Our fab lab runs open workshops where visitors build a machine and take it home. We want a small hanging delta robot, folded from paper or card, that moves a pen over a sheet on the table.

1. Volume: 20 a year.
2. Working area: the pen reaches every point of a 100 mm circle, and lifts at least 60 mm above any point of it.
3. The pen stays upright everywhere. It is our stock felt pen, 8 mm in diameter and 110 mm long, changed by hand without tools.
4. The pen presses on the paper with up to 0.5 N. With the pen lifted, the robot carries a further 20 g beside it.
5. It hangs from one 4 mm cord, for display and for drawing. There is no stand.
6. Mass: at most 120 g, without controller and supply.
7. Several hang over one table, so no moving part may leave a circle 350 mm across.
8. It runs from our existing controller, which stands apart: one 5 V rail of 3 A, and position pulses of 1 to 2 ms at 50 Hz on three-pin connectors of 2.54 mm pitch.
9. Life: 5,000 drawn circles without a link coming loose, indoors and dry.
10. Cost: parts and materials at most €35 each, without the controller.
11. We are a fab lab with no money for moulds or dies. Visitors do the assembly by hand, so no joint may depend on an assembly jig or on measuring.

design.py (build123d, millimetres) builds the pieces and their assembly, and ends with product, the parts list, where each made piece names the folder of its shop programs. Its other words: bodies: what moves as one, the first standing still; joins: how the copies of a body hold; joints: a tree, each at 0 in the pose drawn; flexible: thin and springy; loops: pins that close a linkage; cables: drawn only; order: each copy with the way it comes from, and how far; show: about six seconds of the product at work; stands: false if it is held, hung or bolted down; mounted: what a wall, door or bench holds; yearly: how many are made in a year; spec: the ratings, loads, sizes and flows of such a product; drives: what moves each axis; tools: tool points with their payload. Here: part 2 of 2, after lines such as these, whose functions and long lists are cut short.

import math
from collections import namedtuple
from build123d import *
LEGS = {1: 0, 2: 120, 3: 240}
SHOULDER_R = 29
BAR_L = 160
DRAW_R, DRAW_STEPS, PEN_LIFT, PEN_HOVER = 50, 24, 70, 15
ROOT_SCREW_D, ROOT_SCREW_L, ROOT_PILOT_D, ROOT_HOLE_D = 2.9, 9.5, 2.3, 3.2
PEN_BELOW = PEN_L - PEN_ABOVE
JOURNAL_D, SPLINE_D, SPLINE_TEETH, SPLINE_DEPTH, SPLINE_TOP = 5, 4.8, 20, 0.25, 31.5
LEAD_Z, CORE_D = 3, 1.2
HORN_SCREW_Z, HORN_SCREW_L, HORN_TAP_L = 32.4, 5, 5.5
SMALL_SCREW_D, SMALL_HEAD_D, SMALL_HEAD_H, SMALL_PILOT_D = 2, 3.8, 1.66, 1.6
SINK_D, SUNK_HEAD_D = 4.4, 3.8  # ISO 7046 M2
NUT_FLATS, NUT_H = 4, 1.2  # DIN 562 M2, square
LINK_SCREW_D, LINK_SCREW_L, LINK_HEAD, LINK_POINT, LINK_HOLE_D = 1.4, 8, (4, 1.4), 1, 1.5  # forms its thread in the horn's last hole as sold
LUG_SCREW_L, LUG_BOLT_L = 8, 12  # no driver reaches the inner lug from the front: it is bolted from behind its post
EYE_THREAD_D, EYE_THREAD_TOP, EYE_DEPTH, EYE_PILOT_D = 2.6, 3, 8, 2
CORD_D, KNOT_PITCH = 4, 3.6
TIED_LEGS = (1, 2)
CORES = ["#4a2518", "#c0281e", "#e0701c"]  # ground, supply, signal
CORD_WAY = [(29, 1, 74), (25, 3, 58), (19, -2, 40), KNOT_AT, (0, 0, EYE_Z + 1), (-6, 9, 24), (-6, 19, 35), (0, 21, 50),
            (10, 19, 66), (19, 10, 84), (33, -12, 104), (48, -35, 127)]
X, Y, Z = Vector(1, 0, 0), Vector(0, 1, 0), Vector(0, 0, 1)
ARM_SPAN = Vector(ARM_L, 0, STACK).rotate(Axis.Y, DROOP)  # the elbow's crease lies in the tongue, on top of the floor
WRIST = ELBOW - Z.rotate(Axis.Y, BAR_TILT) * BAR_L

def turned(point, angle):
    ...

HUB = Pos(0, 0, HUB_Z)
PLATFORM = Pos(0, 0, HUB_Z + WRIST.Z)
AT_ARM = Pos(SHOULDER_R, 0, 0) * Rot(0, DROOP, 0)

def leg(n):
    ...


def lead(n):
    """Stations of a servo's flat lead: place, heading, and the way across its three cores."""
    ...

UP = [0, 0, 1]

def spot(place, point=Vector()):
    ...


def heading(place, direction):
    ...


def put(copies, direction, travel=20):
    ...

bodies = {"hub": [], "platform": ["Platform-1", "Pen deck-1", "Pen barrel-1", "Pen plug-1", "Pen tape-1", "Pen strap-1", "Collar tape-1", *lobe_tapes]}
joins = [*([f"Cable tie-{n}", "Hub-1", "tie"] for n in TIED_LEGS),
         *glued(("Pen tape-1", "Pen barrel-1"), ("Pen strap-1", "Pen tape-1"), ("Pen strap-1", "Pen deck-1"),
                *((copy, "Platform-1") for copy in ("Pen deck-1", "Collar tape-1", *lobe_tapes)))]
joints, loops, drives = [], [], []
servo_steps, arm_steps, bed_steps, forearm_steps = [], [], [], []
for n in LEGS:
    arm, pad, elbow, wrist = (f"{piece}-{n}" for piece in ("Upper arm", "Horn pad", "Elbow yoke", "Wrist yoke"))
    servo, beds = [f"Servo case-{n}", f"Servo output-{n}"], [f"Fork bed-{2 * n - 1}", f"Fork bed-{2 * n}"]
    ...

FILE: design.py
platform_steps = [{"put": ["Platform-1"]}, put("Pen deck-1", UP), *(put(f"Lobe tape-{n}", heading(leg(n), X + Z)) for n in LEGS),
                  {"put": ["Collar tape-1"], "in_place": "wound"},
                  {"group": "pen", "steps": [{"put": ["Pen barrel-1", "Pen plug-1"]}, {"put": ["Pen tape-1"], "in_place": "wound"}]}, put("@pen", UP, 80),
                  {"put": ["Pen strap-1"], "in_place": "wound"}]
order = [{"put": ["Hub-1"]}, *servo_steps, *({"put": [f"Cable tie-{n}"], "in_place": "tied"} for n in TIED_LEGS),
         *arm_steps, put("Centre tape-1", UP, 30), put([f"Root screw-{n}" for n in LEGS], UP), *bed_steps, put("Hanging eye-1", UP), *forearm_steps[0],
         {"group": "platform", "steps": platform_steps}, put("@platform", heading(leg(1) * AT_ARM, -X), 60), *forearm_steps[1], *forearm_steps[2],
         {"put": ["Cord knot-1"], "in_place": "tied"}]


# ---- At work: the pen lifts, comes down at the rim of its working circle, draws that circle, lifts and returns
def shoulders(tip):
    angles = {}
    for n, angle in LEGS.items():
        wrist = turned(tip, -angle) + WRIST - X * SHOULDER_R
        opening = math.acos((wrist.length ** 2 + ARM_SPAN.length ** 2 - BAR_L ** 2) / (2 * ARM_SPAN.length * math.hypot(wrist.X, wrist.Z)))
        angles[f"shoulder {n}"] = round(math.degrees(math.atan2(-wrist.Z, wrist.X) - opening - math.atan2(-ARM_SPAN.Z, ARM_SPAN.X)), 2)
    return angles


rim = [turned(X * DRAW_R, step * 360 / DRAW_STEPS) for step in range(DRAW_STEPS + 1)]
show = [{"move": shoulders(Z * PEN_LIFT), "seconds": 0.8}, {"move": shoulders(rim[0] + Z * PEN_HOVER), "seconds": 0.7}, {"move": shoulders(rim[0]), "seconds": 0.3},
        *({"move": shoulders(point), "seconds": 3 / DRAW_STEPS, "steady": True} for point in rim[1:]),
        {"move": shoulders(Z * 2 * PEN_HOVER), "seconds": 0.7}, {"move": shoulders(Vector()), "seconds": 0.5}]

WHITE_CARD = {"material": "card", "finish": "#eef0f6 card"}
MASKING_TAPE = {"material": "card", "finish": "#e4e2d0 card", "flexible": True}
CLEAR_TAPE = {"material": "PET", "finish": "clear", "flexible": True}
SERVO = "MG90S metal-gear micro servo 4.8-6 V, 0.7 A at stall"
PEN = "felt pen 8 x 110"

product = {
    "name": "Origami delta robot",
    "yearly": 20,  # built by hand in fab lab workshops
    "pieces": {
        "Hub": {"folder": "hub", "material": "PLA", "finish": "#3f9a36 plastic"},
        "Horn pad": {"folder": "horn_pad", "material": "PLA", "finish": "#eef0f6 plastic"},
        "Upper arm": {"folder": "upper_arm", **WHITE_CARD},
        "Elbow yoke": {"folder": "elbow_yoke", "flexible": True, **WHITE_CARD},
        "Forearm bar": {"folder": "forearm_bar", **WHITE_CARD},
        "Wrist yoke": {"folder": "wrist_yoke", "flexible": True, **WHITE_CARD},
        "Platform": {"folder": "platform", **WHITE_CARD},
        "Pen deck": {"folder": "pen_deck", **WHITE_CARD},
        "Servo case": {"bought": SERVO, "finish": "#27222a plastic", "material": "ABS", "grams": 12.2},
        "Servo output": {"bought": SERVO, "finish": "brass", "material": "brass C360", "grams": 1.2,
                         "threads": [{"male": False, "d": SMALL_SCREW_D, "pitch": 0.4, "from": [0, 0, SPLINE_TOP], "to": [0, 0, SPLINE_TOP - HORN_TAP_L]}]},
        "Horn": {"bought": "single-arm servo horn, 20 teeth", "finish": "black plastic", "material": "PA6", "grams": 0.3},
        "Servo plug": {"bought": "JR servo plug, 3 contacts 2.54, 3 A", "finish": "black plastic", "material": "PA6", "grams": 0.4},
        "Horn screw": {"bought": f"ISO7045 M{SMALL_SCREW_D}x{HORN_SCREW_L}"},
        "Lug screw": {"bought": f"TAPPING {SMALL_SCREW_D}x{LUG_SCREW_L}"},
        "Lug bolt": {"bought": f"countersunk cross-recess screw ISO 7046, M{SMALL_SCREW_D} x {LUG_BOLT_L}", "finish": "blackened steel",
                     "material": "cold-heading steel C10C", "grams": 0.3,
                     "threads": [{"male": True, "d": SMALL_SCREW_D, "pitch": 0.4, "from": [0, 0, (SMALL_SCREW_D - SINK_D) / 2], "to": [0, 0, -LUG_BOLT_L]}]},
        "Square nut": {"bought": f"square nut DIN 562, M{SMALL_SCREW_D}", "finish": "blackened steel", "material": "cold-heading steel C10C", "grams": 0.12,
                       "threads": [{"male": False, "d": SMALL_SCREW_D, "pitch": 0.4, "from": [0, 0, 0], "to": [0, 0, NUT_H]}]},
        "Link screw": {"bought": f"thread-forming screw for plastics {LINK_SCREW_D} x {LINK_SCREW_L}, washer head", "finish": "zinc steel",
                       "material": "bolt steel 23MnB4", "grams": 0.2,
                       "threads": [{"male": True, "d": LINK_SCREW_D, "pitch": -0.5, "from": [0, 0, 0], "to": [0, 0, -LINK_SCREW_L]}]},
        "Root screw": {"bought": f"TAPPING {ROOT_SCREW_D}x{ROOT_SCREW_L}"},
        "Hanging eye": {"bought": "screw eye 2.6 x 33", "finish": "zinc steel", "material": "mild steel S235", "grams": 1.3,
                        "threads": [{"male": True, "d": EYE_THREAD_D, "pitch": -1.1, "from": [0, 0, EYE_THREAD_TOP], "to": [0, 0, -EYE_DEPTH]}]},
        # the knot is tied in the hanging cord itself, and listed apart from it
        "Cord knot": {"bought": "braided cord 4 mm, knotted", "finish": "white fabric", "material": "fabric", "grams": 0.5},
        "Cable tie": {"bought": "nylon cable tie 2.5 x 100", "finish": "white plastic", "material": "PA6", "grams": 0.25, "flexible": True},
        "Pen barrel": {"bought": PEN, "finish": "#1b2f9c plastic", "material": "PS", "grams": 4.2},
        "Pen plug": {"bought": PEN, "finish": "white plastic", "material": "PP", "grams": 0.3},
        "Fork bed": {"bought": "two-part epoxy, one drop", "finish": "clear", "material": "resin", "grams": 0.003},
        "Elbow film": {"bought": "clear polyester tape 0.05 thick, 38 wide, 60 long", "grams": 0.05, **CLEAR_TAPE},
        "Wrist film": {"bought": "clear polyester tape 0.05 thick, 38 wide, 62 long", "grams": 0.05, **CLEAR_TAPE},
        "Long arm tape": {"bought": "masking tape 48 wide, 42 long", "grams": 0.16, **MASKING_TAPE},
        "Short arm tape": {"bought": "masking tape 30 wide, 42 long", "grams": 0.08, **MASKING_TAPE},
        "Ridge tape": {"bought": "masking tape 12 wide, 24 long", "grams": 0.02, **MASKING_TAPE},
        "Wall tape": {"bought": "masking tape 12 wide, 50 long", "grams": 0.05, **MASKING_TAPE},
        "Bar tape": {"bought": "masking tape 24 wide, 38 long", "grams": 0.08, **MASKING_TAPE},
        "Lobe tape": {"bought": "masking tape 18 wide, 40 long", "grams": 0.04, **MASKING_TAPE},
        "Wrist tape": {"bought": "masking tape 12 wide, 22 long", "grams": 0.02, **MASKING_TAPE},
        "Collar tape": {"bought": "masking tape 12 wide, 90 long", "grams": 0.09, **MASKING_TAPE},
        "Pen tape": {"bought": "masking tape 48 wide, 107 long", "grams": 0.4, **MASKING_TAPE},
        "Pen strap": {"bought": "masking tape 12 wide, 42 long", "grams": 0.04, **MASKING_TAPE},
        "Centre tape": {"bought": "masking tape 18 wide, 42 long", "grams": 0.06, **MASKING_TAPE},
    },
    "bodies": bodies,
    "joins": joins,
    "joints": joints,
    "loops": loops,
    "drives": drives,
    "tools": [{"on": "Pen barrel-1", "at": spot(PLATFORM, Z * -PEN_BELOW), "payload_kg": 0.02}],
    # Supply: one rail, 5 V and 3 A, from the short-circuit-proof power pack of a controller that stands apart; its stop switch breaks that rail
    # Servos 1 to 3: each draws 0.7 A at stall through its own three-core lead (0.14 mm2) and keyed plug (3 A):
    #   brown to ground, red to the switched 5 V, orange to one pulse output of the controller (50 Hz, 1 to 2 ms).
    # Each motor's driver and its potentiometer are inside the servo. There is no brake, fan or other sensor, and no wire on a moving link.
    "cables": [*({"d": CORE_D, "finish": f"{colour} plastic",
                  "through": [["hub", list(point + across * (k - 1) * CORE_D), list(onward)] for point, onward, across in lead(n)]}
                 for n in LEGS for k, colour in enumerate(CORES)),
               {"d": CORD_D, "finish": "white fabric", "through": [["hub", spot(HUB, Vector(point))] for point in CORD_WAY]}],
    "order": order,
    "show": show,
    "stands": False,
    "mounted": ["Hanging eye-1"],  # it hangs by this eye on its cord and has no stand: the pen's path is given from the hub, which is free to sway
    "spec": {"grams": 99, "volts": 5,
             "loads": [{"on": "Pen barrel-1", "newtons": 0.5, "way": UP, "at": spot(PLATFORM, Z * -PEN_BELOW)},  # a felt pen's pressure on the paper
                       *({"joint": drive["joint"], "newton_metres": drive["rated"]} for drive in drives)]},
}
